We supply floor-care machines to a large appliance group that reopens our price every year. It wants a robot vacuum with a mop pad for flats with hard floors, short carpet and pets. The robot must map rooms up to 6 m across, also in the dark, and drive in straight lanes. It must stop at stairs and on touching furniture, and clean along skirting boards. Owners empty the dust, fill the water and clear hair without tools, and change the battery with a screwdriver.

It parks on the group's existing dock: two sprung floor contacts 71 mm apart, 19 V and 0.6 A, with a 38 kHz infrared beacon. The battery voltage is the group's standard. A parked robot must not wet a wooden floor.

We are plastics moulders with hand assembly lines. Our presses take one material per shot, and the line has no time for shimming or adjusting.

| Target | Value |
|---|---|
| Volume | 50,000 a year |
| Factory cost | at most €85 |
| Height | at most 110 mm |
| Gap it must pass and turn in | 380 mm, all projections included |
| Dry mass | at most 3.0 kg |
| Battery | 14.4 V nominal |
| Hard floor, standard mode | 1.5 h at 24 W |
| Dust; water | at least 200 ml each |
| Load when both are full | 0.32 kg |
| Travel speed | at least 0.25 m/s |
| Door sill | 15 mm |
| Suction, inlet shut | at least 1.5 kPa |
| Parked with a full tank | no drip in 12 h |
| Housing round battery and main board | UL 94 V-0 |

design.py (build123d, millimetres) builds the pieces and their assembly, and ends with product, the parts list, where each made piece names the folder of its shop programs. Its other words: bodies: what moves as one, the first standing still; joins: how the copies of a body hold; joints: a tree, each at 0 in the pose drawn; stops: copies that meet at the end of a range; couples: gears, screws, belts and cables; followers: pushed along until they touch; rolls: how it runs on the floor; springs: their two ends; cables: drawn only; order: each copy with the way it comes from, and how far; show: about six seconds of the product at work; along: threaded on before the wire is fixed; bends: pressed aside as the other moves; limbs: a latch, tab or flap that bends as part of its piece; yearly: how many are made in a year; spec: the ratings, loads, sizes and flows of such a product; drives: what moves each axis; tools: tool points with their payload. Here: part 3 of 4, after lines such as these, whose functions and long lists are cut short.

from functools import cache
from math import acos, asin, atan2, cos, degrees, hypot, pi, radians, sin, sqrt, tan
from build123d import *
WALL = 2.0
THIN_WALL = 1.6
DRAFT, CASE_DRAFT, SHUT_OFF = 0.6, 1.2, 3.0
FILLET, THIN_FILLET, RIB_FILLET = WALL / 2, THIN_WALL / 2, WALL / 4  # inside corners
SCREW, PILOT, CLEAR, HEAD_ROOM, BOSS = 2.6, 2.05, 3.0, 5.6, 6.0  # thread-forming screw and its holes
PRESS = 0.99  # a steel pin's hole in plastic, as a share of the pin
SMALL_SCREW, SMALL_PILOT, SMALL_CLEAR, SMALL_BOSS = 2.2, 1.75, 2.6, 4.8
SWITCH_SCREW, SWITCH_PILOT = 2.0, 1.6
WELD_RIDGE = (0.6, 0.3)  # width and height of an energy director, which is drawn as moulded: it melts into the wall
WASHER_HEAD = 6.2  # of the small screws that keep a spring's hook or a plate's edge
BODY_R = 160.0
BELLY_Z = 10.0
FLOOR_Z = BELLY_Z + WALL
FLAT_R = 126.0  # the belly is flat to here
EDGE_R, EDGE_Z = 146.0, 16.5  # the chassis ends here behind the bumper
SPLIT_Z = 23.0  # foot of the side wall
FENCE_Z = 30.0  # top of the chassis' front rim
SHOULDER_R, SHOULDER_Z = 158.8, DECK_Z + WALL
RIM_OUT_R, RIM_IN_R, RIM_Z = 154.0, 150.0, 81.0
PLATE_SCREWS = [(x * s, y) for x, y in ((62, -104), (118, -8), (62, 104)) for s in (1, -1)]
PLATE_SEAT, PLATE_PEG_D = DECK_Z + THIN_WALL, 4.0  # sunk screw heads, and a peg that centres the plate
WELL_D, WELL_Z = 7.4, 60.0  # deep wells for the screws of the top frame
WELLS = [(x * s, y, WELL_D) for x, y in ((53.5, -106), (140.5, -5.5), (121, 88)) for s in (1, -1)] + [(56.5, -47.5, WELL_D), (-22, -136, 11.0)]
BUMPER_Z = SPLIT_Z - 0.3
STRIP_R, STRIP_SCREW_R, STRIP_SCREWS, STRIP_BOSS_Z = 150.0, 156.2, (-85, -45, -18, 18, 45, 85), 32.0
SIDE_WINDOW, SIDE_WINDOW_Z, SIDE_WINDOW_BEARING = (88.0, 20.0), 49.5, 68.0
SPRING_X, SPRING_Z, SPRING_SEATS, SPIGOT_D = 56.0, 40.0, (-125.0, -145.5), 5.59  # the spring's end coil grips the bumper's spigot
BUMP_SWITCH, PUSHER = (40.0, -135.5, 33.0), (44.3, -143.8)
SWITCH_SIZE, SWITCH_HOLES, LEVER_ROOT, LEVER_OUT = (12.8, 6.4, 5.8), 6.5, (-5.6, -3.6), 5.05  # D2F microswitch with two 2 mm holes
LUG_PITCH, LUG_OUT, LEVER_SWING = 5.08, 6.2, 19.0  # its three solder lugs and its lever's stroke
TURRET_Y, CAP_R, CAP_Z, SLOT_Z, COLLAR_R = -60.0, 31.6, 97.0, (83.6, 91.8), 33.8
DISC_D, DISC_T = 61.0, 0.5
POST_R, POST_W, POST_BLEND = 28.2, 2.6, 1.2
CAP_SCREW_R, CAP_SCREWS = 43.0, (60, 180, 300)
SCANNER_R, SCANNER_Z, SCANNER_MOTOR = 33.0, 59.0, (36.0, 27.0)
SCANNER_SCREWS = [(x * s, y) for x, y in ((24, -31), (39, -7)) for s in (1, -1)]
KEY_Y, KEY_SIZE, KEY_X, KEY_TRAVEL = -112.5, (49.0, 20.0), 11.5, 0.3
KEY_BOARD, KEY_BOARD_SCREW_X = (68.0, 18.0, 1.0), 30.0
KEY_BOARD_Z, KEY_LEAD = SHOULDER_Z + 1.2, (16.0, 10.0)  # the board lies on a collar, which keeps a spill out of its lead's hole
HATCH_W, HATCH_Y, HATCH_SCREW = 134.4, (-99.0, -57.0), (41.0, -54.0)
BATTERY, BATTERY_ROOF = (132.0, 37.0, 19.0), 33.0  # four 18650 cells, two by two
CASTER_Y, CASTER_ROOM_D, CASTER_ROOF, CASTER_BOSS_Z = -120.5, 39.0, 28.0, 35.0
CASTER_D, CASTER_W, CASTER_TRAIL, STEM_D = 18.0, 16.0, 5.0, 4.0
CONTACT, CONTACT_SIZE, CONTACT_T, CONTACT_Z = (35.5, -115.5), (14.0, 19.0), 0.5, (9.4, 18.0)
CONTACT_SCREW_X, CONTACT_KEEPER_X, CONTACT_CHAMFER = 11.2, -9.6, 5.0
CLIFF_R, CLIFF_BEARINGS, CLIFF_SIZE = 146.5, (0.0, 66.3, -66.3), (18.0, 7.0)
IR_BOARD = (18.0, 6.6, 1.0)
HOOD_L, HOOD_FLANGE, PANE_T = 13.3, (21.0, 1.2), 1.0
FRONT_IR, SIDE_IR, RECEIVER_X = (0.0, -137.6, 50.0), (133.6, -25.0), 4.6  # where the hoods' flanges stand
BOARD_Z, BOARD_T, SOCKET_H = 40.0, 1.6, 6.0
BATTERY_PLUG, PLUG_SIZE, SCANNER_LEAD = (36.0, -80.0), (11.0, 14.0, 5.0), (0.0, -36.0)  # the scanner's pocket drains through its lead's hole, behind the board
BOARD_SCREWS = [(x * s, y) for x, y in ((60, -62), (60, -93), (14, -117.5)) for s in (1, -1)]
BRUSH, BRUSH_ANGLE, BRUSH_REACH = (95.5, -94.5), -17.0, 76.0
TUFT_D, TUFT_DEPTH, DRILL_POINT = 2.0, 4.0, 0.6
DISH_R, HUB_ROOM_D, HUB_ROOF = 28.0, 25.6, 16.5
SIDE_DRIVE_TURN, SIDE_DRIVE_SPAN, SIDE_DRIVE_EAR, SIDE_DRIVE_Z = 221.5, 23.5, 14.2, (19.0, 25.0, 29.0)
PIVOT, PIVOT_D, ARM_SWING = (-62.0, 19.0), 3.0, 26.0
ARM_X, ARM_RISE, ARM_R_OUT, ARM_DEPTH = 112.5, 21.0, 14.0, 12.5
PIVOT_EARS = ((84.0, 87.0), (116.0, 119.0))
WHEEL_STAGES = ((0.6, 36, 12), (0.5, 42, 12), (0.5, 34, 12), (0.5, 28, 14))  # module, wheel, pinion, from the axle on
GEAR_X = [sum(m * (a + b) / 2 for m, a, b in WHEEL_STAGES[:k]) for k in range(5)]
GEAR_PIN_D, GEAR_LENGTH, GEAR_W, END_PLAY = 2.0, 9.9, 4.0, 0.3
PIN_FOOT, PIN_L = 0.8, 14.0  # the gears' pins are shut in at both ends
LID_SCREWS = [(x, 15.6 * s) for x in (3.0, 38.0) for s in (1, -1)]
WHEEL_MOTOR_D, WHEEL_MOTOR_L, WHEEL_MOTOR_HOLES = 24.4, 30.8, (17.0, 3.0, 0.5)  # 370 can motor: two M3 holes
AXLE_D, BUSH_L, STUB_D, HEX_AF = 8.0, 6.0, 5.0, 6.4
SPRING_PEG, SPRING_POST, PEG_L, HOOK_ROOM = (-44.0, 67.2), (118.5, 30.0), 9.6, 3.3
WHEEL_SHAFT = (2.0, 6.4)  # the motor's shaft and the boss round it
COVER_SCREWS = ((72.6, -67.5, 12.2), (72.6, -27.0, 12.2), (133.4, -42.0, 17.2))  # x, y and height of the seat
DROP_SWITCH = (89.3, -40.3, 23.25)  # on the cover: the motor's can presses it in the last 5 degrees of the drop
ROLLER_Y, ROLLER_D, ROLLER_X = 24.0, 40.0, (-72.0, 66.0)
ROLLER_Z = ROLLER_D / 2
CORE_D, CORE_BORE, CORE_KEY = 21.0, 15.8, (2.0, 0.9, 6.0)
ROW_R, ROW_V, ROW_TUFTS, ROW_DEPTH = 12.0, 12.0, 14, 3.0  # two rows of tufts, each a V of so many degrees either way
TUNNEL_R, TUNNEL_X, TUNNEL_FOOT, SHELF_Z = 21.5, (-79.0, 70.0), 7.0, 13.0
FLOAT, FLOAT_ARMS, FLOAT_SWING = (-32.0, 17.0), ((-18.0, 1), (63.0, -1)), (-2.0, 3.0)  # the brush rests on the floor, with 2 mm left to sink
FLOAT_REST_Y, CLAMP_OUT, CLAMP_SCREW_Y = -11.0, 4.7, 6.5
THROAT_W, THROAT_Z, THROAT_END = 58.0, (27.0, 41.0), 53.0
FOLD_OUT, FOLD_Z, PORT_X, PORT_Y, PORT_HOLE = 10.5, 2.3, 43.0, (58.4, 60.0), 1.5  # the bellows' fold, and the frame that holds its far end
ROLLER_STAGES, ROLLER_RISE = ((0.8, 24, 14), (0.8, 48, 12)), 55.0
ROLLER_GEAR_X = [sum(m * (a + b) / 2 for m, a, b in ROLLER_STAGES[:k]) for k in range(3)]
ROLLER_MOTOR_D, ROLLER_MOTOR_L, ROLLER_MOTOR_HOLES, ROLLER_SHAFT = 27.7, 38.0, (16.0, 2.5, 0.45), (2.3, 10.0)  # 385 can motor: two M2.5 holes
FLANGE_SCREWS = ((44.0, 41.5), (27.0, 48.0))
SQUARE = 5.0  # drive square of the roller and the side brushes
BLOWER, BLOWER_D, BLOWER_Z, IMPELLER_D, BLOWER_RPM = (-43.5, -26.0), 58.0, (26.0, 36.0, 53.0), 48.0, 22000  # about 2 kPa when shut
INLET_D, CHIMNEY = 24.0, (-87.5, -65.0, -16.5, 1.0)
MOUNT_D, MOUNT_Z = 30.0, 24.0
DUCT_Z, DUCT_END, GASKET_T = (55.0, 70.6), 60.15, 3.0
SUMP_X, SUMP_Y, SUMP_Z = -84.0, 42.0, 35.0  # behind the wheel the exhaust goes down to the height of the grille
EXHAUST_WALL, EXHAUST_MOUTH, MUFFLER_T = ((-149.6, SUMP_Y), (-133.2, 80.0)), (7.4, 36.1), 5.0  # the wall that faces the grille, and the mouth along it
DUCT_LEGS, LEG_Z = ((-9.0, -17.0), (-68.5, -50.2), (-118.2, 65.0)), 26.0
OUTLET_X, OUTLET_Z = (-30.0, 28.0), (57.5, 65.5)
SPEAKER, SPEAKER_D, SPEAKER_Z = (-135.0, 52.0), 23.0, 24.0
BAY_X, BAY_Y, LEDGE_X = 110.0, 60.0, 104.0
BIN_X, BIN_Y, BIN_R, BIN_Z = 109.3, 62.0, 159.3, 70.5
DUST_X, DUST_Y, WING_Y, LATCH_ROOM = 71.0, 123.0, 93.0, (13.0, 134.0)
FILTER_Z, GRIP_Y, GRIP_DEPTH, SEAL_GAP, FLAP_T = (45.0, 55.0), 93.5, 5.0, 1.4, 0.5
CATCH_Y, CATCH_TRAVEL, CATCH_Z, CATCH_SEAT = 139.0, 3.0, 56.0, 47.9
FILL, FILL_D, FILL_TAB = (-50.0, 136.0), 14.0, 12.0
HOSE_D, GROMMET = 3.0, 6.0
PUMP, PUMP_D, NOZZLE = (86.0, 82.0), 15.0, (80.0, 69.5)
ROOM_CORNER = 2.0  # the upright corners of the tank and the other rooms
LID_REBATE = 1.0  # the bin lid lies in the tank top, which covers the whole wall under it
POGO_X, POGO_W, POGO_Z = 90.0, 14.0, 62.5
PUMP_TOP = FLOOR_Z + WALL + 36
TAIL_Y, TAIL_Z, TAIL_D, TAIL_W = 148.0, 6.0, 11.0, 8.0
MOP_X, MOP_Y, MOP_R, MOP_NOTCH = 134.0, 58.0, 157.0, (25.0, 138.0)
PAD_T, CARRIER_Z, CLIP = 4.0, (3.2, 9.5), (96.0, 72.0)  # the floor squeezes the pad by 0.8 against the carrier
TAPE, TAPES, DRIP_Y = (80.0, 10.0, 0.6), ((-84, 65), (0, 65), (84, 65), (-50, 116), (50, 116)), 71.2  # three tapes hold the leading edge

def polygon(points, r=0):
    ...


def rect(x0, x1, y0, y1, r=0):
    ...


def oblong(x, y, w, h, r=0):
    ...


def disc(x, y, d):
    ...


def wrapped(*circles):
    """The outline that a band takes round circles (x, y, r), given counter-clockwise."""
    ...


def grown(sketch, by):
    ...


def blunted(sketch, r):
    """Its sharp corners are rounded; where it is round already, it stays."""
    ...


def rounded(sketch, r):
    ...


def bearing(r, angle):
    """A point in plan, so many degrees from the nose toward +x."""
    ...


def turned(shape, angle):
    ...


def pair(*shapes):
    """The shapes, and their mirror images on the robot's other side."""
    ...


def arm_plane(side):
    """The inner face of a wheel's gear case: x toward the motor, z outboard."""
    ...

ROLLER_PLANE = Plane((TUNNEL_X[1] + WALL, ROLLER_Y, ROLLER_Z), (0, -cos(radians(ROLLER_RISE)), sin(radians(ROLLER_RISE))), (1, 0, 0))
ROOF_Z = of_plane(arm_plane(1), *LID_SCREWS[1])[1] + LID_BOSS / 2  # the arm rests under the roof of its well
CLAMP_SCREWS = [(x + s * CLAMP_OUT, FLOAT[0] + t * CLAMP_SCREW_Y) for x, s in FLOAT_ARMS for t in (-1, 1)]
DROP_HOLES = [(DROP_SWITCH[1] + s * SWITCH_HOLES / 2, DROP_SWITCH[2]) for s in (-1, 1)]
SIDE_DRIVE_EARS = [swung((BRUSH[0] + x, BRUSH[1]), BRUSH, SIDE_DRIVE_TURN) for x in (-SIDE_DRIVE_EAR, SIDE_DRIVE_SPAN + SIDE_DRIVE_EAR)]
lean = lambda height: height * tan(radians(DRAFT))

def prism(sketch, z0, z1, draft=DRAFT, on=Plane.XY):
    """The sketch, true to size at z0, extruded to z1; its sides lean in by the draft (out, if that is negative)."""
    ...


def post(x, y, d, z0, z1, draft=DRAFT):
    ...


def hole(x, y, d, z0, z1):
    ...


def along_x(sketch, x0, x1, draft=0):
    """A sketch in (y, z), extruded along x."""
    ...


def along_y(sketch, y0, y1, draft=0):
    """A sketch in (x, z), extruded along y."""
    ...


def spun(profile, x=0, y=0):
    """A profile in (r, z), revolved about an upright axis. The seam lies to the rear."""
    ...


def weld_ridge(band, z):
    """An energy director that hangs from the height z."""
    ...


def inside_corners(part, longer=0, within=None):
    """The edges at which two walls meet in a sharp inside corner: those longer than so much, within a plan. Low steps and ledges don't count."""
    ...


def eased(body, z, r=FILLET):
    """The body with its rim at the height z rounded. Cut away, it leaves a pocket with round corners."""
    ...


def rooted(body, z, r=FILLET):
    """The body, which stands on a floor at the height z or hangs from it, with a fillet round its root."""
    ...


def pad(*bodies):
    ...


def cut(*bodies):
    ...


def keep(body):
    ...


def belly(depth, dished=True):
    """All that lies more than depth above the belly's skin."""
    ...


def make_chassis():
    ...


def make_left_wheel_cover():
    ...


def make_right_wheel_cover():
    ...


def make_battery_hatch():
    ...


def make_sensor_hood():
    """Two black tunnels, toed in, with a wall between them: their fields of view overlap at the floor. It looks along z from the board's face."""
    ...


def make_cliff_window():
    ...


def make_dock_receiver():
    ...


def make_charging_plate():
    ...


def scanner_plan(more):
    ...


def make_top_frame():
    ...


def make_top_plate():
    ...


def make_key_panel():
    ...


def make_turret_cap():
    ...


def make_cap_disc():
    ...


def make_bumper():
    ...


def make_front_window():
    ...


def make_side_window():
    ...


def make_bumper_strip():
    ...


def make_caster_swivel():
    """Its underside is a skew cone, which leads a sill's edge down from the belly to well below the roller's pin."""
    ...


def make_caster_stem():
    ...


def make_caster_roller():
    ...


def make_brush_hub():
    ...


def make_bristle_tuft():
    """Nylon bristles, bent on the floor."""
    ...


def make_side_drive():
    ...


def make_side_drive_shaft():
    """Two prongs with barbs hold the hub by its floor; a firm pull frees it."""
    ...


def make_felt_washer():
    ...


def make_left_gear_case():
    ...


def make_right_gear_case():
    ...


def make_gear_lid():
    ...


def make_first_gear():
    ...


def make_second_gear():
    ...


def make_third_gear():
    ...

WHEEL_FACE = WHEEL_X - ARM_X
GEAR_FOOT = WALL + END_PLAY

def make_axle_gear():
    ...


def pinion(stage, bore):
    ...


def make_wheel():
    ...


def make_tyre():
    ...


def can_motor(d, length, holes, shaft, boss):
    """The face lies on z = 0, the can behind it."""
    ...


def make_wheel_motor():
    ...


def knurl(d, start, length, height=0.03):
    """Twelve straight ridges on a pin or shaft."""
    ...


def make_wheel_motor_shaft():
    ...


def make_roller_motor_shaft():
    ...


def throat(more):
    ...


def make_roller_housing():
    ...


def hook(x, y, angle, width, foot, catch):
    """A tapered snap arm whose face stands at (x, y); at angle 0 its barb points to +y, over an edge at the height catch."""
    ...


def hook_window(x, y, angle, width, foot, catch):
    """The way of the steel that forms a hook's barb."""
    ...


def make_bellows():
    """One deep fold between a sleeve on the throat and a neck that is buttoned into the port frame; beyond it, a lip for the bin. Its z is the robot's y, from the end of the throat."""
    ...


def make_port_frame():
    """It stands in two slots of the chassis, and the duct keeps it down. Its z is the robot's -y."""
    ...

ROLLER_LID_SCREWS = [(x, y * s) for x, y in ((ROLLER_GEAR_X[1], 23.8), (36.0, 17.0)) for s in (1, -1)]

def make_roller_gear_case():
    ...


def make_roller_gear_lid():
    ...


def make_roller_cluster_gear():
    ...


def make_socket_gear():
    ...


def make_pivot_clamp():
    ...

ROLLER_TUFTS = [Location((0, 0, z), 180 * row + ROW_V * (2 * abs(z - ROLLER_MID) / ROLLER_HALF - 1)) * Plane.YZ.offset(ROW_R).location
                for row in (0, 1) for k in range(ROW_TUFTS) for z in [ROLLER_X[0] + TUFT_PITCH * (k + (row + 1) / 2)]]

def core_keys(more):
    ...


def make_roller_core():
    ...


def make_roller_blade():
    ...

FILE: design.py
def make_roller_tuft():
    """Nylon bristles that fan out along the roller; z from the core's face."""
    with BuildPart() as tuft:
        with BuildSketch():
            Circle(TUFT_D / 2 + 0.04)
        with BuildSketch(Plane.XY.offset(ROLLER_D / 2 - ROW_R)):
            Ellipse(1.4, 3.2)
        loft()
        pad(hole(0, 0, TUFT_D + 0.08, -ROW_DEPTH, 0))
        keep(along_y(disc(0, -ROW_R, ROLLER_D), -5, 5))
    return tuft.part


def make_drive_plug():
    with BuildPart() as plug:  # z from the core's end
        pad(hole(0, 0, 24, 0, 1.4), post(0, 0, CORE_BORE - 0.06, 0, -8), turned(prism(core_keys(0), 0, -CORE_KEY[2]), ROLLER_RISE), prism(oblong(0, 0, SQUARE, SQUARE, 0.5), 1.4, 7))
        cut(post(0, 0, CORE_BORE - 3.6, -8, -0.4), post(0, 0, 2, -1, 5))
    return plug.part


def make_idle_plug():
    with BuildPart() as plug:  # z from the core's end
        pad(hole(0, 0, 24, 0, 1.4), post(0, 0, CORE_BORE - 0.06, 0, -8), post(0, 0, 7, 1.4, 3.6))
        cut(hole(0, 0, 4 * PRESS, -3.5, 6), prism(disc(0, 0, CORE_BORE - 3) - disc(0, 0, 7), -8, -0.2, CASE_DRAFT), post(0, 0, 3.6, -8, -4.8, CASE_DRAFT))
    return plug.part


def make_bearing_cap():
    with BuildPart() as cap:  # z from its closed end
        pad(prism(oblong(0, 0, 18, 14, 2.5), 0, WALL, 0), prism(oblong(0, 0, 14, 14, 2.5), WALL, 6.6))
        cut(hole(0, 0, 8.82, 2.4, 8), hole(0, 0, 7.4, 1.2, 3))
    return cap.part


def chimney(more=0):
    return rect(CHIMNEY[0] - more, CHIMNEY[1] + more, CHIMNEY[2] - more, CHIMNEY[3] + more, 1.5 + more)


def blower_plan(more):
    return disc(*BLOWER, BLOWER_D + 2 * more) + rect(CHIMNEY[0] - 2.2 - more, BLOWER[0], CHIMNEY[2] - 2.2 - more, CHIMNEY[3] + 1.8 + more, 3)


def make_blower():
    foot, low, top = BLOWER_Z
    with BuildPart() as blower:
        pad(prism(blower_plan(0), low, top, 0), hole(*BLOWER, MOUNT_D - 2 * WALL, foot, low))
        cut(prism(blower_plan(-1.4), low + 1.4, top - 1.4, 0), hole(*BLOWER, INLET_D, low + 2, top + 1), prism(chimney(), low + 2, top + 1, 0), hole(*BLOWER, 3.06, foot + 2, low + 2))
    return blower.part


def make_impeller():
    foot, low, top = BLOWER_Z
    with BuildPart() as impeller:
        pad(hole(0, 0, 3, foot + 2.1, low + 6), hole(0, 0, IMPELLER_D, low + 2.2, low + 3.4), *(turned(prism(polygon([(10, 0), (11, -0.3), (21.4, 10.5), (20.6, 11.1)]), low + 3, top - 2.4, 0), a) for a in range(0, 360, 40)))
    return impeller.part


def make_blower_mount():
    with BuildPart() as mount:
        pad(post(0, 0, MOUNT_D + 0.3, BLOWER_Z[1] - 2, MOUNT_Z))
        cut(post(0, 0, MOUNT_D - 2 * WALL - 0.2, BLOWER_Z[1], BLOWER_Z[0]), hole(0, 0, 16, MOUNT_Z - 1, BLOWER_Z[0] + 1))
    return mount.part


def make_blower_gasket():
    with BuildPart() as gasket:
        extrude(wrapped((*BLOWER, 17), (CHIMNEY[1] - 5, CHIMNEY[2] + 7, 8)) + chimney(3) - disc(*BLOWER, INLET_D) - chimney(), GASKET_T)
    return gasket.part


SUMP_PLAN = [(SUMP_X, 56.6), (-126, 56.6), (-126, 76), *EXHAUST_WALL[::-1], (SUMP_X, SUMP_Y)]
DUCT_PLAN = [(-90.5, -19.5), (-62, -19.5), (-62, -37), (-54, -45), (-38, -45), (-26, -31), (OUTLET_X[1] + 3.4, 42), (OUTLET_X[1] + 3.4, DUCT_END), (OUTLET_X[0] - 3.4, DUCT_END),
             (OUTLET_X[0] - 3.4, 56.6), *SUMP_PLAN[1:-1], (-140, 35), (-113, 35), (-113, 24), (-90.5, 24)]
DUCT_WALL, DIVIDER = 1.8, ((-61.1, -18.6), (OUTLET_X[0] - 2.5, 55.7))  # the divider parts suction and exhaust
EXHAUST = Location((*EXHAUST_WALL[0], 0), degrees(atan2(EXHAUST_WALL[1][1] - SUMP_Y, EXHAUST_WALL[1][0] - EXHAUST_WALL[0][0])))  # x along the wall, y outward


def duct_notches():
    """Toward the bin, and the mouth before the grille."""
    return [prism(rect(*OUTLET_X, DUCT_END - 3, DUCT_END + 3), OUTLET_Z[0], DUCT_Z[1] + 1, -DRAFT), prism(rect(*EXHAUST_MOUTH, -3, 1), SUMP_Z + THIN_WALL, DUCT_Z[1] + 1, -SHUT_OFF).moved(EXHAUST)]


def make_air_duct():
    floor, top = DUCT_Z[0] + THIN_WALL, DUCT_Z[1]
    ties = ((-20, -10), (-56, -38), (-121, 51))
    plan = polygon(DUCT_PLAN, 1.5) + [wrapped((*leg, 4.9), (*tie, 4.9)) for leg, tie in zip(DUCT_LEGS, ties)]
    hanging = [prism(grown(polygon(SUMP_PLAN, 1.6), -0.1), DUCT_Z[0], SUMP_Z), *(post(x, y, 9.5, DUCT_Z[0], LEG_Z) for x, y in DUCT_LEGS)]
    with BuildPart() as duct:
        pad(prism(plan, DUCT_Z[0], floor, 0), *(rooted(b, DUCT_Z[0], THIN_FILLET) & prism(plan, DUCT_Z[0], LEG_Z - 1, 0) for b in hanging))
        pad(prism(polygon(DUCT_PLAN, 1.5) - grown(polygon(DUCT_PLAN), -DUCT_WALL), floor, top), prism(wrapped(*((*p, 0.8) for p in DIVIDER)), floor, top))
        cut(prism(grown(polygon(SUMP_PLAN), -DUCT_WALL), floor, SUMP_Z + THIN_WALL))
        fillet(inside_corners(duct.part, within=grown(polygon(DUCT_PLAN), -1)), THIN_FILLET)
        cut(hole(*BLOWER, INLET_D, DUCT_Z[0] - 1, floor), prism(chimney(), DUCT_Z[0] - 1, floor, 0), *duct_notches(),
            *(b for x, y in DUCT_LEGS for b in (post(x, y, 6.4, floor, LEG_Z + WALL), hole(x, y, CLEAR, LEG_Z - 1, LEG_Z + 3))))
    return duct.part


def make_duct_lid():
    inset = lambda side: grown(polygon(DUCT_PLAN), (side * WELD_RIDGE[0] - DUCT_WALL) / 2)
    with BuildPart() as lid:
        pad(weld_ridge(inset(1) - inset(-1), DUCT_Z[1]), weld_ridge(wrapped(*((*p, WELD_RIDGE[0] / 2) for p in DIVIDER)), DUCT_Z[1]))
        cut(*duct_notches())
        pad(prism(polygon(DUCT_PLAN, 1.5), DUCT_Z[1], DUCT_Z[1] + THIN_WALL, 0), prism(rect(OUTLET_X[0] + 0.1, OUTLET_X[1] - 0.1, DUCT_END - 1.6, DUCT_END - 0.1), DUCT_Z[1], OUTLET_Z[1]),
            *(prism(oblong(x, y, w, h), DUCT_Z[1], DUCT_Z[1] - 1, 0) for x, y, w, h in ((-46, -42.6, 10, 1), (-88.1, 12, 1, 10), (-70, 54.1, 10, 1))))
    return lid.part


def make_outlet_gasket():
    with BuildPart() as gasket:
        extrude(rect(OUTLET_X[0] - 4.8, OUTLET_X[1] + 4.8, OUTLET_Z[0] - 4.8, OUTLET_Z[1] + 4.8, 2) - rect(*OUTLET_X, *OUTLET_Z, 1), GASKET_T)
    return gasket.part


def make_exhaust_foam():
    with BuildPart() as foam:
        extrude(rect(EXHAUST_MOUTH[0] - 2.1, EXHAUST_MOUTH[1] + 2.1, SUMP_Z + THIN_WALL, DUCT_Z[1], 0.8), MUFFLER_T)  # behind the mouth
    return foam.part


# ---- Bin and tank
def bin_plan(inset, half=BIN_X):
    return disc(0, 0, 2 * (BIN_R - inset)) & rect(inset - half, half - inset, BIN_Y + inset, 200)


def dust_room(more=0):
    return rect(-DUST_X - more, DUST_X + more, BIN_Y + WALL - more, DUST_Y + more, 4 + more)


def water_room(inset=0):
    """The tank's plan, within the bin's outer wall."""
    wall = THIN_WALL + inset
    return rect(-130, 130, WING_Y + wall, 180) - rect(-DUST_X - wall, DUST_X + wall, 0, DUST_Y + wall, 4 + wall) - rect(-LATCH_ROOM[0] - wall, LATCH_ROOM[0] + wall, LATCH_ROOM[1] - wall, 175, 2 + wall)


FLAP_ROOT = (0, BIN_Y + WALL + lean(BIN_Z - FILTER_Z[0]) + FLAP_T / 2, THROAT_Z[1] + 0.6)


def bin_ports():
    return [along_y(throat(0), BIN_Y - 1, BIN_Y + 3.5), along_y(rect(*OUTLET_X, *OUTLET_Z, 1), BIN_Y - 1, BIN_Y + 3.5)]


def bin_notches():
    """For the latch's tab, the contact block and the pump's hose."""
    return [prism(oblong(0, BIN_R - 1, 20.6, 8), CATCH_Z - CATCH_TRAVEL, BIN_Z + 1, -SHUT_OFF), prism(oblong(POGO_X, BIN_Y + 1, POGO_W + 0.2, 4), POGO_Z - 4, BIN_Z + 1, -SHUT_OFF),
            prism(oblong(PUMP[0], WING_Y + 1, GROMMET, 5), BIN_Z - GROMMET, BIN_Z + 1, -DRAFT)]


def bin_room(plan):
    """A room from the bin's rim down to its floor, which rises toward the rear as the belly does."""
    floor, rise = FLOOR_Z + WALL, (EDGE_Z - BELLY_Z) * (BODY_R - FLAT_R) / (EDGE_R - FLAT_R)
    with BuildPart() as room:
        with BuildSketch(Plane.XZ) as section:
            Polygon((0, floor), (FLAT_R, floor), (BODY_R, floor + rise), (BODY_R, RIM_Z), (0, RIM_Z), align=None)
            fillet(section.vertices().sort_by_distance((FLAT_R, floor, 0))[0], 50)
        revolve(axis=Axis.Z)
        keep(prism(plan, BIN_Z, FLOOR_Z))
        fillet([e for e in room.edges() if e.bounding_box().max.Z < SPLIT_Z + WALL and all(plan.face().outer_wire().distance_to((*tuple(e @ t)[:2], 0)) < 1 for t in (0.25, 0.75))], FILLET)
    return room.part


def make_bin():
    step, floor, keel = SPLIT_Z + 0.1, FLOOR_Z + WALL, LEDGE_X - 0.6
    latch_room = rect(-LATCH_ROOM[0], LATCH_ROOM[0], LATCH_ROOM[1], 170, 2)
    rooms = [water_room(), *pair(rect(DUST_X + THIN_WALL, 120, 50, WING_Y))]
    inside = lambda plan, half=BIN_X: blunted(plan & bin_plan(WALL, half), ROOM_CORNER)
    with BuildPart() as tub:
        pad(prism(rounded(bin_plan(0), 3), BIN_Z, FLOOR_Z - 1) & belly(WALL, False).fuse(post(0, 0, 330, step, RIM_Z, 0)))
        cut(*pair(eased(prism(rect(keel, 130, 0, 200), step, 0, -DRAFT), step, LEDGE_X - keel)))
        # the tank and the wings beside the dust room are narrower below the step that rides on the ledges
        cut(bin_room(dust_room()), bin_room(inside(latch_room)), *(bin_room(inside(plan, keel + lean(BIN_Z - step))) for plan in rooms))
        cut(*(eased(prism(inside(plan), BIN_Z, step + WALL), step + WALL) for plan in rooms))
        # ledges for the filter, spring seat, pump socket and nozzle
        wall = DUST_X - lean(BIN_Z - FILTER_Z[0]) + 0.02
        ledge = lambda y: rounded(rect(DUST_X - 4.5, wall, y - 0.55, y + 0.55) + rect(wall, wall + 1.2, y - 2, y + 2), RIB_FILLET)
        ribs = [*pair(*(prism(ledge(y), FILTER_Z[0], floor - 1, -DRAFT) & belly(WALL + 1, False) for y in (GRIP_Y - 17, GRIP_Y + 17))),
                prism(rect(-0.6, 0.6, LATCH_ROOM[1] - 1, CATCH_Y + 8, RIB_FILLET), CATCH_SEAT, floor, -DRAFT) & belly(WALL + 1, False), prism(oblong(0, CATCH_Y + 4, 1.2, 4.6), CATCH_SEAT, CATCH_SEAT + 3)]
        pad(*ribs, post(*PUMP, PUMP_D + 2.8, floor - 1, floor + 8), post(*NOZZLE, HOSE_D + 2.6, floor - 1, floor + 6))
        fillet(inside_corners(tub.part, within=latch_room + disc(*PUMP, PUMP_D + 5) - disc(*PUMP, PUMP_D + 1)), THIN_FILLET)
        # pod and cheeks of the tail roller
        pod = wrapped((-16, TAIL_Y - 1.5, 6), (16, TAIL_Y - 1.5, 6), (0, TAIL_Y + 1, 7.4)) - wrapped((-16, TAIL_Y - 1.5, 4.4), (16, TAIL_Y - 1.5, 4.4), (0, TAIL_Y + 1, 5.8))
        pad(*(b - belly(WALL + 1, False) for b in (prism(pod, SPLIT_Z, TAIL_Z + 3.5), *pair(prism(rect(TAIL_W / 2 + 0.3, TAIL_W / 2 + 2.5, TAIL_Y - 3.6, TAIL_Y + 3.6), SPLIT_Z, TAIL_Z - 2.8)))))
        cut(*bin_ports(), post(*PUMP, PUMP_D + 0.1, floor, floor + 9, -DRAFT), along_x(disc(TAIL_Y, TAIL_Z, GEAR_PIN_D * PRESS), -8, 8), hole(*NOZZLE, 1.6, FLOOR_Z - 1, floor + 7), hole(*NOZZLE, HOSE_D - 0.2, floor + 1, floor + 7),
            *pair(prism(oblong(CLIP[0] - 1.2, CLIP[1], 2.8, 8.6), FLOOR_Z - 1, floor + 0.5, 0)), *bin_notches())
    return tub.part


def make_inlet_flap():
    """Glued along its top edge; the air bends it open, and it keeps the dust in when the bin is out."""
    with BuildPart() as flap:
        pad(along_y(rect(-THROAT_W / 2 - 3, THROAT_W / 2 + 3, THROAT_Z[0] - 2, FLAP_ROOT[2] + 3, 1), FLAP_ROOT[1] - FLAP_T / 2, FLAP_ROOT[1] + FLAP_T / 2))
    return flap.part


def make_hose_grommet():
    """Its z is the robot's y, from the wet face of the tank's wall."""
    with BuildPart() as grommet:
        pad(prism(oblong(0, 0, GROMMET + 0.6, GROMMET + 0.6), 0, -THIN_WALL, 0),
            *(prism(rect(-GROMMET / 2 - 1.2, GROMMET / 2 + 1.2, -GROMMET / 2 - 0.3, GROMMET / 2 + 1.2), z, z + 1, 0) for z in (0, -THIN_WALL - 1)))
        cut(hole(0, -0.3, HOSE_D - 0.2, -3, 2))
    return grommet.part


def plug_head(more, tab=FILL_TAB):
    return wrapped((0, 0, FILL_D / 2 + 1.3 + more), (tab, 0, 4 + more))


def lid_plan(more, front=BIN_Y):
    return rect(-DUST_X - more, DUST_X + more, front, DUST_Y + more, 4 + more)


def make_tank_top():
    top, recess = BIN_Z + WALL, lambda more: plug_head(0.2 + more, FILL_TAB + 5).moved(Location(FILL))  # with room for a nail beyond the tab
    with BuildPart() as lid:
        pad(prism(rounded(bin_plan(0), 3) - lid_plan(0, 40), BIN_Z, top, 0))
        cut(prism(lid_plan(0.9, 40), top - LID_REBATE, top + 1, 0))
        pad(post(*FILL, FILL_D + 4.4, BIN_Z, BIN_Z - 4), prism(recess(1.2), BIN_Z, BIN_Z - 1.4), *pair(prism(rect(DUST_X + 1.8, DUST_X + 3, 70, 84), BIN_Z, BIN_Z - 1.2, 0)))
        # a tongue all round the tank lines its walls up under the ridges that melt
        around = lambda inset: blunted(water_room(inset) & bin_plan(WALL + inset), ROOM_CORNER - inset)
        band = lambda outer, inner: around(outer) - around(inner)
        pad(prism(band(0.1, 1.2) - oblong(PUMP[0], WING_Y + THIN_WALL, GROMMET + 4, 6), BIN_Z, BIN_Z - 1.2, 0), weld_ridge(band(-(THIN_WALL + WELD_RIDGE[0]) / 2, -(THIN_WALL - WELD_RIDGE[0]) / 2), BIN_Z),
            *pair(weld_ridge(oblong(BIN_X - WALL / 2, 78, WELD_RIDGE[0], 22), BIN_Z)))
        cut(prism(recess(0), top - 1.6, top + 1, 0), hole(*FILL, FILL_D, BIN_Z - 5, top), prism(rect(-8.3, 8.3, CATCH_Y - 4.4, CATCH_Y + 0.1), BIN_Z - 1, top + 1, 0))
    return lid.part


def make_fill_plug():
    top = BIN_Z + WALL
    with BuildPart() as plug:
        pad(prism(plug_head(0), top - 1.6, top, 0), hole(0, 0, FILL_D + 0.6, top - 1.6, BIN_Z - 4.5),
            spun([(0, BIN_Z - 4), (FILL_D / 2 + 0.65, BIN_Z - 4), (FILL_D / 2 + 0.65, BIN_Z - 4.5), (FILL_D / 2 - 0.5, BIN_Z - 6), (0, BIN_Z - 6)]))
        cut(post(0, 0, FILL_D - 3, BIN_Z - 7, top - 1.6), hole(0, 0, 0.8, BIN_Z, top + 1))  # the pinhole lets air in as the pump draws
    return plug.part


def make_bin_lid():
    top = BIN_Z + WALL
    with BuildPart() as lid:
        pad(prism(lid_plan(-0.2, BIN_Y + 0.4), BIN_Z, top - LID_REBATE, 0), prism(lid_plan(0.7), top - LID_REBATE, top, 0), prism(dust_room(-SEAL_GAP) - dust_room(-SEAL_GAP - 1.5), BIN_Z, BIN_Z - 4.4),
            rooted(prism(oblong(0, GRIP_Y, 44, 20, 5), BIN_Z, BIN_Z - GRIP_DEPTH), BIN_Z))
        floor = BIN_Z - GRIP_DEPTH + WALL
        cut(*(eased(prism(oblong(0, GRIP_Y + s * 4.5, 40, 7, 3), top, floor), floor) for s in (1, -1)))  # finger grip
    return lid.part


def foam_seal(z):
    """A ring that the bin's wall squeezes by 28 per cent at this height."""
    with BuildPart() as seal:
        extrude(dust_room((SEAL_GAP - lean(BIN_Z - z)) / 0.72 - SEAL_GAP) - dust_room(-SEAL_GAP), GASKET_T)
    return seal.part


def make_lid_seal():
    return foam_seal(BIN_Z - 2)


def make_filter_seal():
    return foam_seal(FILTER_Z[1] - 2)


def filter_plan(more):
    return dust_room(more - SEAL_GAP + lean(FILTER_Z[1] - FILTER_Z[0] - 2))


def make_filter_frame():
    """The air presses the pleats up against its grid. Two blades are its grip, and the lid holds it down by them."""
    (low, top), blade = FILTER_Z, 16.0
    with BuildPart() as frame:
        pad(prism(filter_plan(0), low, top), *pair(prism(oblong(blade, GRIP_Y, THIN_WALL, 30, 0.5), top, BIN_Z - GRIP_DEPTH - 0.1)))
        cut(prism(filter_plan(-THIN_WALL), low, top - 1.2), *(prism(rect(a, b, BIN_Y + 7, DUST_Y - 5, 2), top - 2, top + 1, 0) for a, b in ((5 - DUST_X, -blade - 2), (2 - blade, blade - 2), (blade + 2, DUST_X - 5))))
    return frame.part


def make_filter_foam():
    with BuildPart() as foam:
        extrude(filter_plan(-THIN_WALL + 0.3), 2)  # cut oversize, it grips in the frame
    return foam.part


def make_filter_pleats():
    low, top, half, count = FILTER_Z[0] + 2, FILTER_Z[1] - 1.2, DUST_X - 3.1, 46
    line = [(half * (2 * k / count - 1), top if k % 2 else low + 0.9) for k in range(count + 1)]
    with BuildPart() as pleats:
        pad(along_y(polygon(line + [(x, z - 0.9) for x, z in line[::-1]]), BIN_Y, DUST_Y))
        keep(prism(filter_plan(-THIN_WALL - 0.1), low - 1, top + 1, 0))
    return pleats.part


def make_bin_latch():
    half, front = LATCH_ROOM[0] - 0.5, LATCH_ROOM[1] + 0.35
    with BuildPart() as latch:
        pad(prism(rect(-half, half, front, CATCH_Y + 10, 2), CATCH_Z, BIN_Z), prism(rect(-10, 10, CATCH_Y + 9, 170) & disc(0, 0, 2 * BIN_R - 0.6), CATCH_Z, CATCH_Z + 2.4))
        pad(along_x(polygon([(front + 0.4, BIN_Z), (CATCH_Y, BIN_Z), (CATCH_Y - 0.05, SHOULDER_Z + 0.2), (CATCH_Y - 0.8, SHOULDER_Z + 0.2), (front + 0.45, BIN_Z + WALL)]), -9, 9) & prism(oblong(0, CATCH_Y, 16, 20), BIN_Z, RIM_Z))
        cut(prism(rect(THIN_WALL - half, half - THIN_WALL, front + THIN_WALL, CATCH_Y + 10 - THIN_WALL, 0.6), CATCH_Z, BIN_Z - 2.1))
        pad(post(0, CATCH_Y + 4, 3.6, BIN_Z - 1, BIN_Z - 5))
    return latch.part


def make_pump():
    with BuildPart() as pump:
        pad(hole(0, 0, PUMP_D, FLOOR_Z + WALL, PUMP_TOP), *(hole(0, s * 3.6, 2.2, PUMP_TOP, PUMP_TOP + 5) for s in (1, -1)))
    return pump.part


def make_tank_pins():
    with BuildPart() as block:
        pad(prism(rect(-POGO_W / 2, POGO_W / 2, BAY_Y - 5, BAY_Y), POGO_Z - 4, POGO_Z + 4, 0), *pair(along_y(disc(3, POGO_Z, 1.6), BAY_Y - 1, BIN_Y + 0.1)))
    return block.part


def make_tank_pads():
    with BuildPart() as block:
        pad(prism(rect(-POGO_W / 2, POGO_W / 2, BIN_Y + 0.1, BIN_Y + 4), POGO_Z - 4, BIN_Z, 0))
    return block.part


# ---- Mop
def mop_plan(more=0):
    notch = polygon([(-MOP_NOTCH[0] + more, MOP_NOTCH[1] + more), (MOP_NOTCH[0] - more, MOP_NOTCH[1] + more), (MOP_NOTCH[0] + 12 - more, 180), (-MOP_NOTCH[0] - 12 + more, 180)])
    return rounded((disc(0, 0, 2 * (MOP_R + more)) & rect(-MOP_X - more, MOP_X + more, MOP_Y - more, 200)) - notch, 4)


CARRIER_HOOKS = [(s * CLIP[0], CLIP[1], -90 * s, 8.0, CARRIER_Z[0] + WALL, FLOOR_Z + WALL + 0.05) for s in (1, -1)]

def make_mop_carrier():
    low, top = CARRIER_Z
    with BuildPart() as carrier:
        pad(prism(mop_plan(), top, low))
        cut(prism(mop_plan(-1.8), top, low + WALL))
        pad(prism(oblong(0, NOZZLE[1], 176, 9, 4) - oblong(0, NOZZLE[1], 172.6, 5.6, 2.3), low + 1, FLOOR_Z),  # water channel, feet and clips
            *pair(*(prism(disc(x, y, 9) - disc(x, y, 6.4), low + 1, FLOOR_Z) for x, y in ((86, 84), (34, 114)))))
        fillet(inside_corners(carrier.part), RIB_FILLET)
        pad(*(hook(*h) for h in CARRIER_HOOKS))
        cut(*(hook_window(*h) for h in CARRIER_HOOKS), *(hole(x, DRIP_Y, 2, low - 1, low + 3) for x in (-66, -33, 0, 33, 66)),
            *(prism(oblong(x, y, TAPE[0] + 0.4, TAPE[1] + 0.2), low - 1, low + TAPE[2], 0) for x, y in TAPES))
    return carrier.part


def make_mop_pad():
    with BuildPart() as cloth:
        extrude(mop_plan(-3.5), PAD_T)
    return cloth.part


def make_pad_binding():
    with BuildPart() as tape:
        pad(prism(mop_plan(0.5) - mop_plan(-3.5), 0.3, CARRIER_Z[0], 0))
    return tape.part


def make_hook_tape():
    with BuildPart() as tape:
        extrude(oblong(0, 0, *TAPE[:2]), TAPE[2])
    return tape.part


BELT_Z, BELT_T, PULLEYS = SCANNER_Z + 12, 1.4, (47.0, 7.0)


def make_scanner_base():
    with BuildPart() as base:
        pad(prism(scanner_plan(0), SCANNER_Z, SCANNER_Z + 9.5, 0), *(prism(wrapped((x, y, 3.6), (x * 0.7, y * 0.7, 3.6)), SCANNER_Z, SCANNER_Z + WALL, 0) for x, y in SCANNER_SCREWS), hole(0, 0, 20, SCANNER_Z, SHOULDER_Z))
        cut(*(hole(x, y, SMALL_CLEAR, SCANNER_Z - 1, SCANNER_Z + 3) for x, y in SCANNER_SCREWS), hole(*SCANNER_MOTOR, 2.06, SCANNER_Z + 3, SHOULDER_Z))
    return base.part


def pulley(d, top):
    return [(d / 2 + 1, BELT_Z - 2), (d / 2 + 1, BELT_Z - 0.9), (d / 2, BELT_Z - 0.9), (d / 2, BELT_Z + 0.9), (d / 2 + 1, BELT_Z + 0.9), (d / 2 + 1, top)]


def make_scanner_head():
    r, top = POST_R - 1.2, CAP_Z - 4
    with BuildPart() as head:
        pad(spun([(10.03, BELT_Z - 2), *pulley(PULLEYS[0], SHOULDER_Z + 1), (r, SHOULDER_Z + 1), (r, top), (0, top), (0, SHOULDER_Z + 0.03), (10.03, SHOULDER_Z + 0.03)]))
        cut(*(turned(along_y(disc(x, sum(SLOT_Z) / 2, d), 20, 30), 90) for x, d in ((-11, 5), (10, 7))))  # laser and lens
    return head.part


def make_scanner_pulley():
    with BuildPart() as wheel:
        pad(spun([(0, SCANNER_Z + 3.1), (1, SCANNER_Z + 3.1), (1, BELT_Z - 2), *pulley(PULLEYS[1], BELT_Z + 2), (0, BELT_Z + 2)]))
    return wheel.part


def make_scanner_belt():
    band = lambda more: wrapped((0, 0, PULLEYS[0] / 2 + more), (*SCANNER_MOTOR, PULLEYS[1] / 2 + more))
    with BuildPart() as belt:
        pad(prism(band(BELT_T) - band(0), BELT_Z - BELT_T / 2, BELT_Z + BELT_T / 2, 0))
    return belt.part


BOARD_PLAN = [(66, -56), (-66, -56), (-66, -98), (-46, -98), (-46, -127), (46, -127), (46, -98), (66, -98)]
SOCKETS = {"battery": (36, -66), "roller": (24, -60.5), "pump": (14.5, -60.5), "scanner": (-12, -60.5), "blower": (-26, -60.5), "speaker": (-37, -60.5), "keys": (0, -113.5),
           "dock": (22.5, -122.5), "beacons": (35.5, -122.5), "front cliff": (6.3, -122.5), "front eye": (-3, -122.5),
           **{f"{hand} {name}": (s * x, y) for hand, s in (("left", 1), ("right", -1))
              for name, x, y in (("eye", 50.5, -60.5), ("wheel", 61.5, -77.5), ("brush", 51.5, -93.5), ("cliff", 41.8, -103), ("bumper", 41.8, -112))}}


def make_main_board():
    with BuildPart() as board:
        extrude(polygon(BOARD_PLAN, 2), BOARD_T)
        cut(*(hole(x, y, 2.9, -1, 3) for x, y in BOARD_SCREWS))
    return board.part


def make_key_board():
    with BuildPart() as board:
        extrude(oblong(0, 0, *KEY_BOARD[:2], 2), KEY_BOARD[2])
        cut(*pair(hole(KEY_BOARD_SCREW_X, 0, SMALL_CLEAR, -1, 3)))
    return board.part


def make_infrared_board():
    with BuildPart() as board:
        extrude(oblong(0, 0, *IR_BOARD[:2]), IR_BOARD[2])
    return board.part


def make_key_switch():
    with BuildPart() as switch:
        pad(prism(oblong(0, 0, 5.2, 5.2), 0, 1.5, 0))
        cut(hole(0, 0, 2.7, 1.0 - KEY_TRAVEL, 2))
    return switch.part


def make_key_stem():
    with BuildPart() as stem:
        pad(hole(0, 0, 2.6, 1.0, 2.5))
    return stem.part


def make_microswitch():
    with BuildPart() as switch:
        pad(prism(oblong(0, 0, *SWITCH_SIZE[:2], 0.4), 0, SWITCH_SIZE[2], 0), *(prism(rect(x - 0.25, x + 0.25, 0, LUG_OUT), 2, SWITCH_SIZE[2] - 2, 0) for x in (-LUG_PITCH, 0, LUG_PITCH)))
        cut(*pair(hole(SWITCH_HOLES / 2, 0, SWITCH_SCREW + 0.05, -1, 7)))
    return switch.part


def make_switch_lever():
    tip = (4.0, 0.4 - SWITCH_SIZE[1] / 2 - LEVER_OUT)
    with BuildPart() as lever:
        pad(prism(wrapped((*LEVER_ROOT, 0.15), (*tip, 0.15)) + disc(*LEVER_ROOT, 0.8) + disc(*tip, 0.8), 1, SWITCH_SIZE[2] - 1, 0))
    return lever.part


def make_battery_pack():
    cell = BATTERY[2] / 2
    with BuildPart() as pack:
        pad(along_x(wrapped(*((s * (BATTERY[1] / 2 - cell), -cell, cell) for s in (-1, 1))), -BATTERY[0] / 2, BATTERY[0] / 2))
        pad(prism(oblong(BATTERY_PLUG[0], BATTERY_PLUG[1] - sum(HATCH_Y) / 2, *PLUG_SIZE[:2], 0.5), -1, PLUG_SIZE[2], 0))  # its latching plug, taped to the sleeve
    return pack.part


def make_battery_pad():
    with BuildPart() as foam:
        extrude(oblong(0, 0, 100, 20, 2), 3)
    return foam.part


def make_speaker():
    with BuildPart() as speaker:
        pad(hole(0, 0, SPEAKER_D, 0, 3), hole(0, 0, 13, -3, 0))
        cut(post(0, 0, SPEAKER_D - 3, 3, 1.5, 60))
    return speaker.part


# ---- Springs and standard parts
RETURN_SPRING = dict(wire=0.5, outer=6.5, active_coils=14, free_length=26.0, fitted_length=SPRING_SEATS[0] - SPRING_SEATS[1], ends="closed")
WHEEL_SPRING = dict(wire=0.7, outer=6.4, active_coils=44, free_length=41.5, fitted_length=SPRING_POST[1] - SPRING_PEG[0] - SMALL_BOSS + 0.1, ends="hooks")


def tube(bore, outer, length):
    with BuildPart() as part:
        extrude(disc(0, 0, outer) - disc(0, 0, bore), length)
    return part.part


def bush(bore, outer, length):
    with BuildPart() as part:
        add(tube(bore, outer, length))
        chamfer(part.edges().filter_by(GeomType.CIRCLE), 0.3)
    return part.part


def outer_ring(shield, bore, outer, width):
    with BuildPart() as ring:
        pad(tube(bore, outer, width), prism(disc(0, 0, bore + 0.2) - disc(0, 0, shield), 0.3, width - 0.3, 0))
    return ring.part


def coil(spring):
    return tube(spring["outer"] - 2 * spring["wire"], spring["outer"], spring["fitted_length"])


def make_return_spring():
    return coil(RETURN_SPRING)


def make_wheel_spring():
    return coil(WHEEL_SPRING)


def screw(d, length, head, height, point):
    with BuildPart() as part:
        pad(spun([(0, -length), (d / 2 - min(point, 0.4 * d), -length), (d / 2, point - length), (d / 2, 0), (head / 2, 0), (head / 2, 0.55 * height), (head / 3, height), (0, height)]))
        cut(*(prism(oblong(0, 0, w, h), height * 0.4, height + 1, 0) for w, h in ((head / 2, d / 5), (d / 5, head / 2))))
    return part.part


def tapping(d, length):
    return screw(d, length, 1.9 * d, 0.83 * d, 0.8 * d)


def make_keeper_screw():
    with BuildPart() as part:
        pad(tapping(SMALL_SCREW, 6.5), hole(0, 0, WASHER_HEAD, 0, 0.6))
    return part.part


def dowel(d, length):
    with BuildPart() as pin:
        extrude(disc(0, 0, d), length)
        chamfer(pin.edges().filter_by(GeomType.CIRCLE), d / 10)
    return pin.part


def knurled_pin(d, length, knurl_at):
    """A straight knurl, 2 long, bites into the seat; the rest of the pin is a plain axle."""
    with BuildPart() as pin:
        pad(dowel(d, length), knurl(d, knurl_at, 2))
    return pin.part


def make_e_clip():
    with BuildPart() as clip:
        extrude(disc(0, 0, 7) - disc(0, 0, 3.2) - rect(0, 4, -1.35, 1.35), 0.6)
    return clip.part


# ---- Where the copies sit
SIDES = (1, -1)  # left, right
HOME = Location()
FLIP = (180, 0, 0)
ARMS = [arm_plane(s).location for s in SIDES]
GEARBOX = ROLLER_PLANE.location
TURRET = Location((0, TURRET_Y, 0))
BRUSHES = [Location((s * BRUSH[0], BRUSH[1], 0), 90 - s * (90 - BRUSH_ANGLE)) for s in SIDES]
SIDE_DRIVES = [Location((s * BRUSH[0], BRUSH[1], 0), 90 - s * (90 - SIDE_DRIVE_TURN)) for s in SIDES]
CATCH_FOOT = (0, CATCH_Y + 4, CATCH_SEAT)
ROOF_TOP = ROOF_Z + WALL
down = lambda x, y, z: Location((x, y, z))  # a screw that is driven downward
up = lambda x, y, z: Location((x, y, z), FLIP)
lying = lambda x, y, z, side=1: Plane((x, y, z), (0, side, 0), (side, 0, 0)).location  # its z points along x
rearward = lambda x, y, z: Plane((x, y, z), (1, 0, 0), (0, 1, 0)).location  # its z points along y
ROLLER = lying(0, ROLLER_Y, ROLLER_Z)
BUMP_SWITCHES = [Location(BUMP_SWITCH), Location((-BUMP_SWITCH[0], BUMP_SWITCH[1], BUMP_SWITCH[2] + SWITCH_SIZE[2]), (0, 180, 0))]
DROP_SWITCHES = [Plane((x, *DROP_SWITCH[1:]), (0, 1, 0), (-1, 0, 0)).location for x in (DROP_SWITCH[0], SWITCH_SIZE[2] - DROP_SWITCH[0])]
forward = lambda x, y, z: Plane((x, y, z), (1, 0, 0), (0, -1, 0)).location  # its z points along -y
front_hood = lambda level: forward(0, FRONT_IR[1] + HOOD_FLANGE[1] / 2, FRONT_IR[2] + CLIFF_SIZE[1] * (level + 0.5))
HOODS = [*(Location((0, 0, 0), a) * up(0, -CLIFF_R, FENCE_Z + HOOD_FLANGE[1]) for a in CLIFF_BEARINGS), front_hood(0),
         *(lying(s * (SIDE_IR[0] - HOOD_FLANGE[1] / 2), SIDE_IR[1], ROOF_TOP + CLIFF_SIZE[1] / 2, s) for s in SIDES), front_hood(1)]  # cliffs, front, walls, and the dock's beams
IR_PLACES = [hood * Location((0, 0, -IR_BOARD[2])) for hood in HOODS[:6]]

if __name__ == "__main__":
    screw_8, small_6, switch_screw = tapping(SCREW, 8), tapping(SMALL_SCREW, 6.5), tapping(SWITCH_SCREW, 10)
    wheel_motor_screw, roller_motor_screw = screw(WHEEL_MOTOR_HOLES[1], 5, 5.6, 2.4, 0.36), screw(ROLLER_MOTOR_HOLES[1], 5, 5.0, 2.1, 0.3)
    side_window, cliff_window, infrared_board, charging_plate = make_side_window(), make_cliff_window(), make_infrared_board(), make_charging_plate()
    gear_lid, first_gear, second_gear, third_gear, axle_gear = make_gear_lid(), make_first_gear(), make_second_gear(), make_third_gear(), make_axle_gear()
    wheel, tyre, wheel_motor, wheel_shaft, wheel_pinion = make_wheel(), make_tyre(), make_wheel_motor(), make_wheel_motor_shaft(), pinion(WHEEL_STAGES[3], WHEEL_SHAFT[0] - 0.05)
    gear_pin, pivot_pin, float_pin = dowel(GEAR_PIN_D, PIN_L), knurled_pin(PIVOT_D, 35, 32.5), knurled_pin(PIVOT_D, 8, 0.5)
    axle_bush, stub_bush, wheel_spring, return_spring = bush(AXLE_D, 11, BUSH_L), bush(STUB_D, 8, 3), make_wheel_spring(), make_return_spring()
    brush_hub, tuft, side_drive, side_shaft, felt_washer = make_brush_hub(), make_bristle_tuft(), make_side_drive(), make_side_drive_shaft(), make_felt_washer()
    microswitch, switch_lever, sensor_hood, dock_receiver = make_microswitch(), make_switch_lever(), make_sensor_hood(), make_dock_receiver()
    key_switch, key_stem, pivot_clamp, hook_tape = make_key_switch(), make_key_stem(), make_pivot_clamp(), make_hook_tape()
    keeper_screw, roller_blade, roller_tuft = make_keeper_screw(), make_roller_blade(), make_roller_tuft()
    key_seat, flange_x = KEY_BOARD_Z + KEY_BOARD[2], lambda z: TUNNEL_X[1] - 0.42 + lean(z - ROLLER_Z - 2)
    assembly = Compound(children=[
        HOME * make_chassis(),  # Chassis-1
        HOME * make_top_frame(),  # Top frame-1
        *[up(x, y, WELL_Z) * screw_8 for x, y, d in WELLS],  # Frame screw
        HOME * make_top_plate(),  # Top plate-1
        *[up(x, y, PLATE_SEAT) * small_6 for x, y in PLATE_SCREWS],  # Plate screw
        TURRET * make_turret_cap(),  # Turret cap-1
        TURRET * Location((0, 0, CAP_Z - DISC_T)) * make_cap_disc(),  # Cap disc-1
        *[TURRET * down(*bearing(CAP_SCREW_R, a), SHOULDER_Z + WALL) * small_6 for a in CAP_SCREWS],  # Cap screw
        TURRET * make_scanner_base(),  # Scanner base-1
        TURRET * make_scanner_head(),  # Scanner head-1
        TURRET * Location(SCANNER_MOTOR) * make_scanner_pulley(),  # Scanner pulley-1
        TURRET * make_scanner_belt(),  # Scanner belt-1
        *[TURRET * down(x, y, SCANNER_Z + WALL) * small_6 for x, y in SCANNER_SCREWS],  # Scanner screw
        HOME * make_key_panel(),  # Key panel-1
        Location((0, KEY_Y, KEY_BOARD_Z)) * make_key_board(),  # Key board-1
        *[Location((s * KEY_X, KEY_Y, key_seat)) * key_switch for s in SIDES],  # Key switch
        *[Location((s * KEY_X, KEY_Y, key_seat)) * key_stem for s in SIDES],  # Key stem
        *[down(s * KEY_BOARD_SCREW_X, KEY_Y, key_seat) * small_6 for s in SIDES],  # Key board screw
        HOME * make_bumper(),  # Bumper-1
        HOME * make_bumper_strip(),  # Bumper strip-1
        *[up(*bearing(STRIP_SCREW_R, a), BUMPER_Z - 1.6) * small_6 for a in STRIP_SCREWS],  # Strip screw
        HOME * make_front_window(),  # Front window-1
        *[Location((0, 0, 0), s * SIDE_WINDOW_BEARING) * side_window for s in SIDES],  # Side window
        *[rearward(s * SPRING_X, SPRING_SEATS[1], SPRING_Z) * return_spring for s in SIDES],  # Bumper spring
        *[place * microswitch for place in BUMP_SWITCHES],  # Bumper switch
        *[place * switch_lever for place in BUMP_SWITCHES],  # Bumper switch lever
        *[down(s * (BUMP_SWITCH[0] - SWITCH_HOLES / 2), BUMP_SWITCH[1], BUMP_SWITCH[2] + SWITCH_SIZE[2]) * switch_screw for s in SIDES],  # Bumper switch screw
        *[place * sensor_hood for place in HOODS],  # Sensor hood
        *[place * Location((0, 0, HOOD_L)) * cliff_window for place in HOODS[:3]],  # Cliff window
        *[place * infrared_board for place in IR_PLACES],  # Infrared board
        *[HOODS[6] * Location((s * RECEIVER_X, 0, 0)) * dock_receiver for s in SIDES],  # Dock receiver
        *[Location((s * CONTACT[0], CONTACT[1], 0), 90 - 90 * s) * charging_plate for s in SIDES],  # Charging plate
        *[down(s * (CONTACT[0] + CONTACT_SCREW_X), CONTACT[1], CONTACT_Z[1] + CONTACT_T) * small_6 for s in SIDES],  # Terminal screw
        *[down(s * (CONTACT[0] + CONTACT_KEEPER_X), CONTACT[1], CONTACT_Z[1] + CONTACT_T) * keeper_screw for s in SIDES],  # Keeper screw
        Location((0, 0, BOARD_Z)) * make_main_board(),  # Main board-1
        *[down(x, y, BOARD_Z + BOARD_T) * screw_8 for x, y in BOARD_SCREWS],  # Board screw
        Location((0, sum(HATCH_Y) / 2, BATTERY_ROOF)) * make_battery_pack(),  # Battery pack-1
        Location((0, sum(HATCH_Y) / 2, FLOOR_Z)) * make_battery_pad(),  # Battery pad-1
        HOME * make_battery_hatch(),  # Battery hatch-1
        *[up(s * HATCH_SCREW[0], HATCH_SCREW[1], FLOOR_Z + 0.2) * screw_8 for s in SIDES],  # Hatch screw
        Location((*SPEAKER, SPEAKER_Z)) * make_speaker(),  # Speaker-1
        Location((0, CASTER_Y, 0)) * make_caster_swivel(),  # Caster swivel-1
        Location((0, CASTER_Y, 0)) * make_caster_stem(),  # Caster stem-1
        Location((0, CASTER_Y, CASTER_BOSS_Z + 0.32)) * make_e_clip(),  # Caster clip-1
        lying(0, CASTER_Y + CASTER_TRAIL, CASTER_D / 2) * make_caster_roller(),  # Caster roller-1
        lying(-12, CASTER_Y + CASTER_TRAIL, CASTER_D / 2) * knurled_pin(GEAR_PIN_D, 24, 21.5),  # Caster pin-1
        *[place * side_drive for place in SIDE_DRIVES],  # Side brush gear motor
        *[place * side_shaft for place in BRUSHES],  # Side brush shaft
        *[down(s * x, y, SIDE_DRIVE_Z[1] + WALL) * screw_8 for s in SIDES for x, y in SIDE_DRIVE_EARS],  # Side drive screw
        *[place * Location((0, 0, HUB_ROOF - 1)) * felt_washer for place in BRUSHES],  # Felt washer
        *[place * brush_hub for place in BRUSHES],  # Brush hub
        *[place * Location((0, 0, 0), a) * tuft for place in BRUSHES for a in (0, 120, 240)],  # Bristle tuft
        HOME * make_left_wheel_cover(),  # Left wheel cover-1
        HOME * make_right_wheel_cover(),  # Right wheel cover-1
        *[up(s * x, y, seat) * screw_8 for s in SIDES for x, y, seat in COVER_SCREWS],  # Cover screw
        *[lying(s * PIVOT_EARS[0][0], *PIVOT, s) * pivot_pin for s in SIDES],  # Pivot pin
        ARMS[0] * make_left_gear_case(),  # Left gear case-1
        ARMS[1] * make_right_gear_case(),  # Right gear case-1
        *[arm * gear_lid for arm in ARMS],  # Gear lid
        *[arm * down(x, y, ARM_DEPTH + WALL) * small_6 for arm in ARMS for x, y in LID_SCREWS],  # Gear lid screw
        *[arm * Location((0, 0, WALL - BUSH_L)) * axle_bush for arm in ARMS],  # Axle bush
        *[arm * Location((0, 0, ARM_DEPTH)) * stub_bush for arm in ARMS],  # Stub bush
        *[arm * Location((x, 0, PIN_FOOT)) * gear_pin for arm in ARMS for x in GEAR_X[1:4]],  # Gear pin
        *[arm * Location((GEAR_X[4], 0, 0), 90 - 90 * s) * wheel_motor for arm, s in zip(ARMS, SIDES)],  # Wheel motor
        *[arm * Location((GEAR_X[4], 0, 0)) * wheel_shaft for arm in ARMS],  # Wheel motor shaft
        *[arm * down(GEAR_X[4], s * WHEEL_MOTOR_HOLES[0] / 2, WALL) * wheel_motor_screw for arm in ARMS for s in SIDES],  # Wheel motor screw
        *[arm * Location((GEAR_X[4], 0, 7.8)) * wheel_pinion for arm in ARMS],  # Wheel pinion
        *[arm * up(GEAR_X[3], 0, ARM_DEPTH - END_PLAY) * first_gear for arm in ARMS],  # First gear
        *[arm * Location((GEAR_X[2], 0, GEAR_FOOT)) * second_gear for arm in ARMS],  # Second gear
        *[arm * up(GEAR_X[1], 0, ARM_DEPTH - END_PLAY) * third_gear for arm in ARMS],  # Third gear
        *[arm * axle_gear for arm in ARMS],  # Axle gear
        *[arm * wheel for arm in ARMS],  # Wheel
        *[arm * tyre for arm in ARMS],  # Tyre
        *[arm * up(0, 0, WHEEL_FACE + 2.6) * screw_8 for arm in ARMS],  # Wheel screw
        *[rearward(s * SPRING_POST[0], SPRING_PEG[0] + SMALL_BOSS / 2 - 0.05, SPRING_PEG[1]) * wheel_spring for s in SIDES],  # Wheel spring
        *[down(s * SPRING_POST[0], SPRING_POST[1], SPRING_PEG[1] + HOOK_ROOM) * keeper_screw for s in SIDES],  # Spring screw
        *[lying(s * (ARM_X + PEG_L), *SPRING_PEG, s) * keeper_screw for s in SIDES],  # Peg screw
        *[place * microswitch for place in DROP_SWITCHES],  # Drop switch
        *[place * switch_lever for place in DROP_SWITCHES],  # Drop switch lever
        *[lying(s * (DROP_SWITCH[0] - SWITCH_SIZE[2]), y, z, -s) * switch_screw for s in SIDES for y, z in DROP_HOLES],  # Drop switch screw
        HOME * make_roller_housing(),  # Roller housing-1
        *[lying(x - s * 1.5, *FLOAT, s) * float_pin for x, s in FLOAT_ARMS],  # Float pin
        *[Location((x + s * CLAMP_OUT, FLOAT[0], FLOAT[1] + 1.6)) * pivot_clamp for x, s in FLOAT_ARMS],  # Pivot clamp
        *[down(x, y, FLOAT[1] + 1.6 + WALL) * small_6 for x, y in CLAMP_SCREWS],  # Clamp screw
        rearward(0, THROAT_END, sum(THROAT_Z) / 2) * make_bellows(),  # Bellows-1
        forward(0, PORT_Y[1], 0) * make_port_frame(),  # Port frame-1
        GEARBOX * make_roller_gear_case(),  # Roller gear case-1
        *[lying(flange_x(z), y, z, -1) * screw_8 for y, z in FLANGE_SCREWS],  # Flange screw
        GEARBOX * make_roller_gear_lid(),  # Roller gear lid-1
        *[GEARBOX * down(x, y, ARM_DEPTH + WALL) * small_6 for x, y in ROLLER_LID_SCREWS],  # Roller lid screw
        GEARBOX * Location((ROLLER_GEAR_X[2], 0, 0)) * can_motor(ROLLER_MOTOR_D, ROLLER_MOTOR_L, ROLLER_MOTOR_HOLES, *ROLLER_SHAFT),  # Roller motor-1
        GEARBOX * Location((ROLLER_GEAR_X[2], 0, 0)) * make_roller_motor_shaft(),  # Roller motor shaft-1
        *[GEARBOX * down(ROLLER_GEAR_X[2], s * ROLLER_MOTOR_HOLES[0] / 2, WALL) * roller_motor_screw for s in SIDES],  # Roller motor screw
        GEARBOX * Location((ROLLER_GEAR_X[2], 0, 7.8)) * pinion(ROLLER_STAGES[1], ROLLER_SHAFT[0] - 0.015),  # Roller pinion-1
        GEARBOX * Location((ROLLER_GEAR_X[1], 0, PIN_FOOT)) * dowel(PIVOT_D, PIN_L),  # Cluster pin-1
        GEARBOX * up(ROLLER_GEAR_X[1], 0, ARM_DEPTH - END_PLAY) * make_roller_cluster_gear(),  # Roller cluster gear-1
        GEARBOX * make_socket_gear(),  # Socket gear-1
        GEARBOX * Location((0, 0, -3)) * outer_ring(13, 16.1, 19, 5),  # Drive bearing outer ring-1
        GEARBOX * Location((0, 0, -3)) * tube(10, 12.9, 5),  # Drive bearing inner ring-1
        ROLLER * make_roller_core(),  # Roller core-1
        *[ROLLER * Location((0, 0, 0), a) * roller_blade for a in (0, 180)],  # Roller blade
        *[ROLLER * place * roller_tuft for place in ROLLER_TUFTS],  # Roller tuft
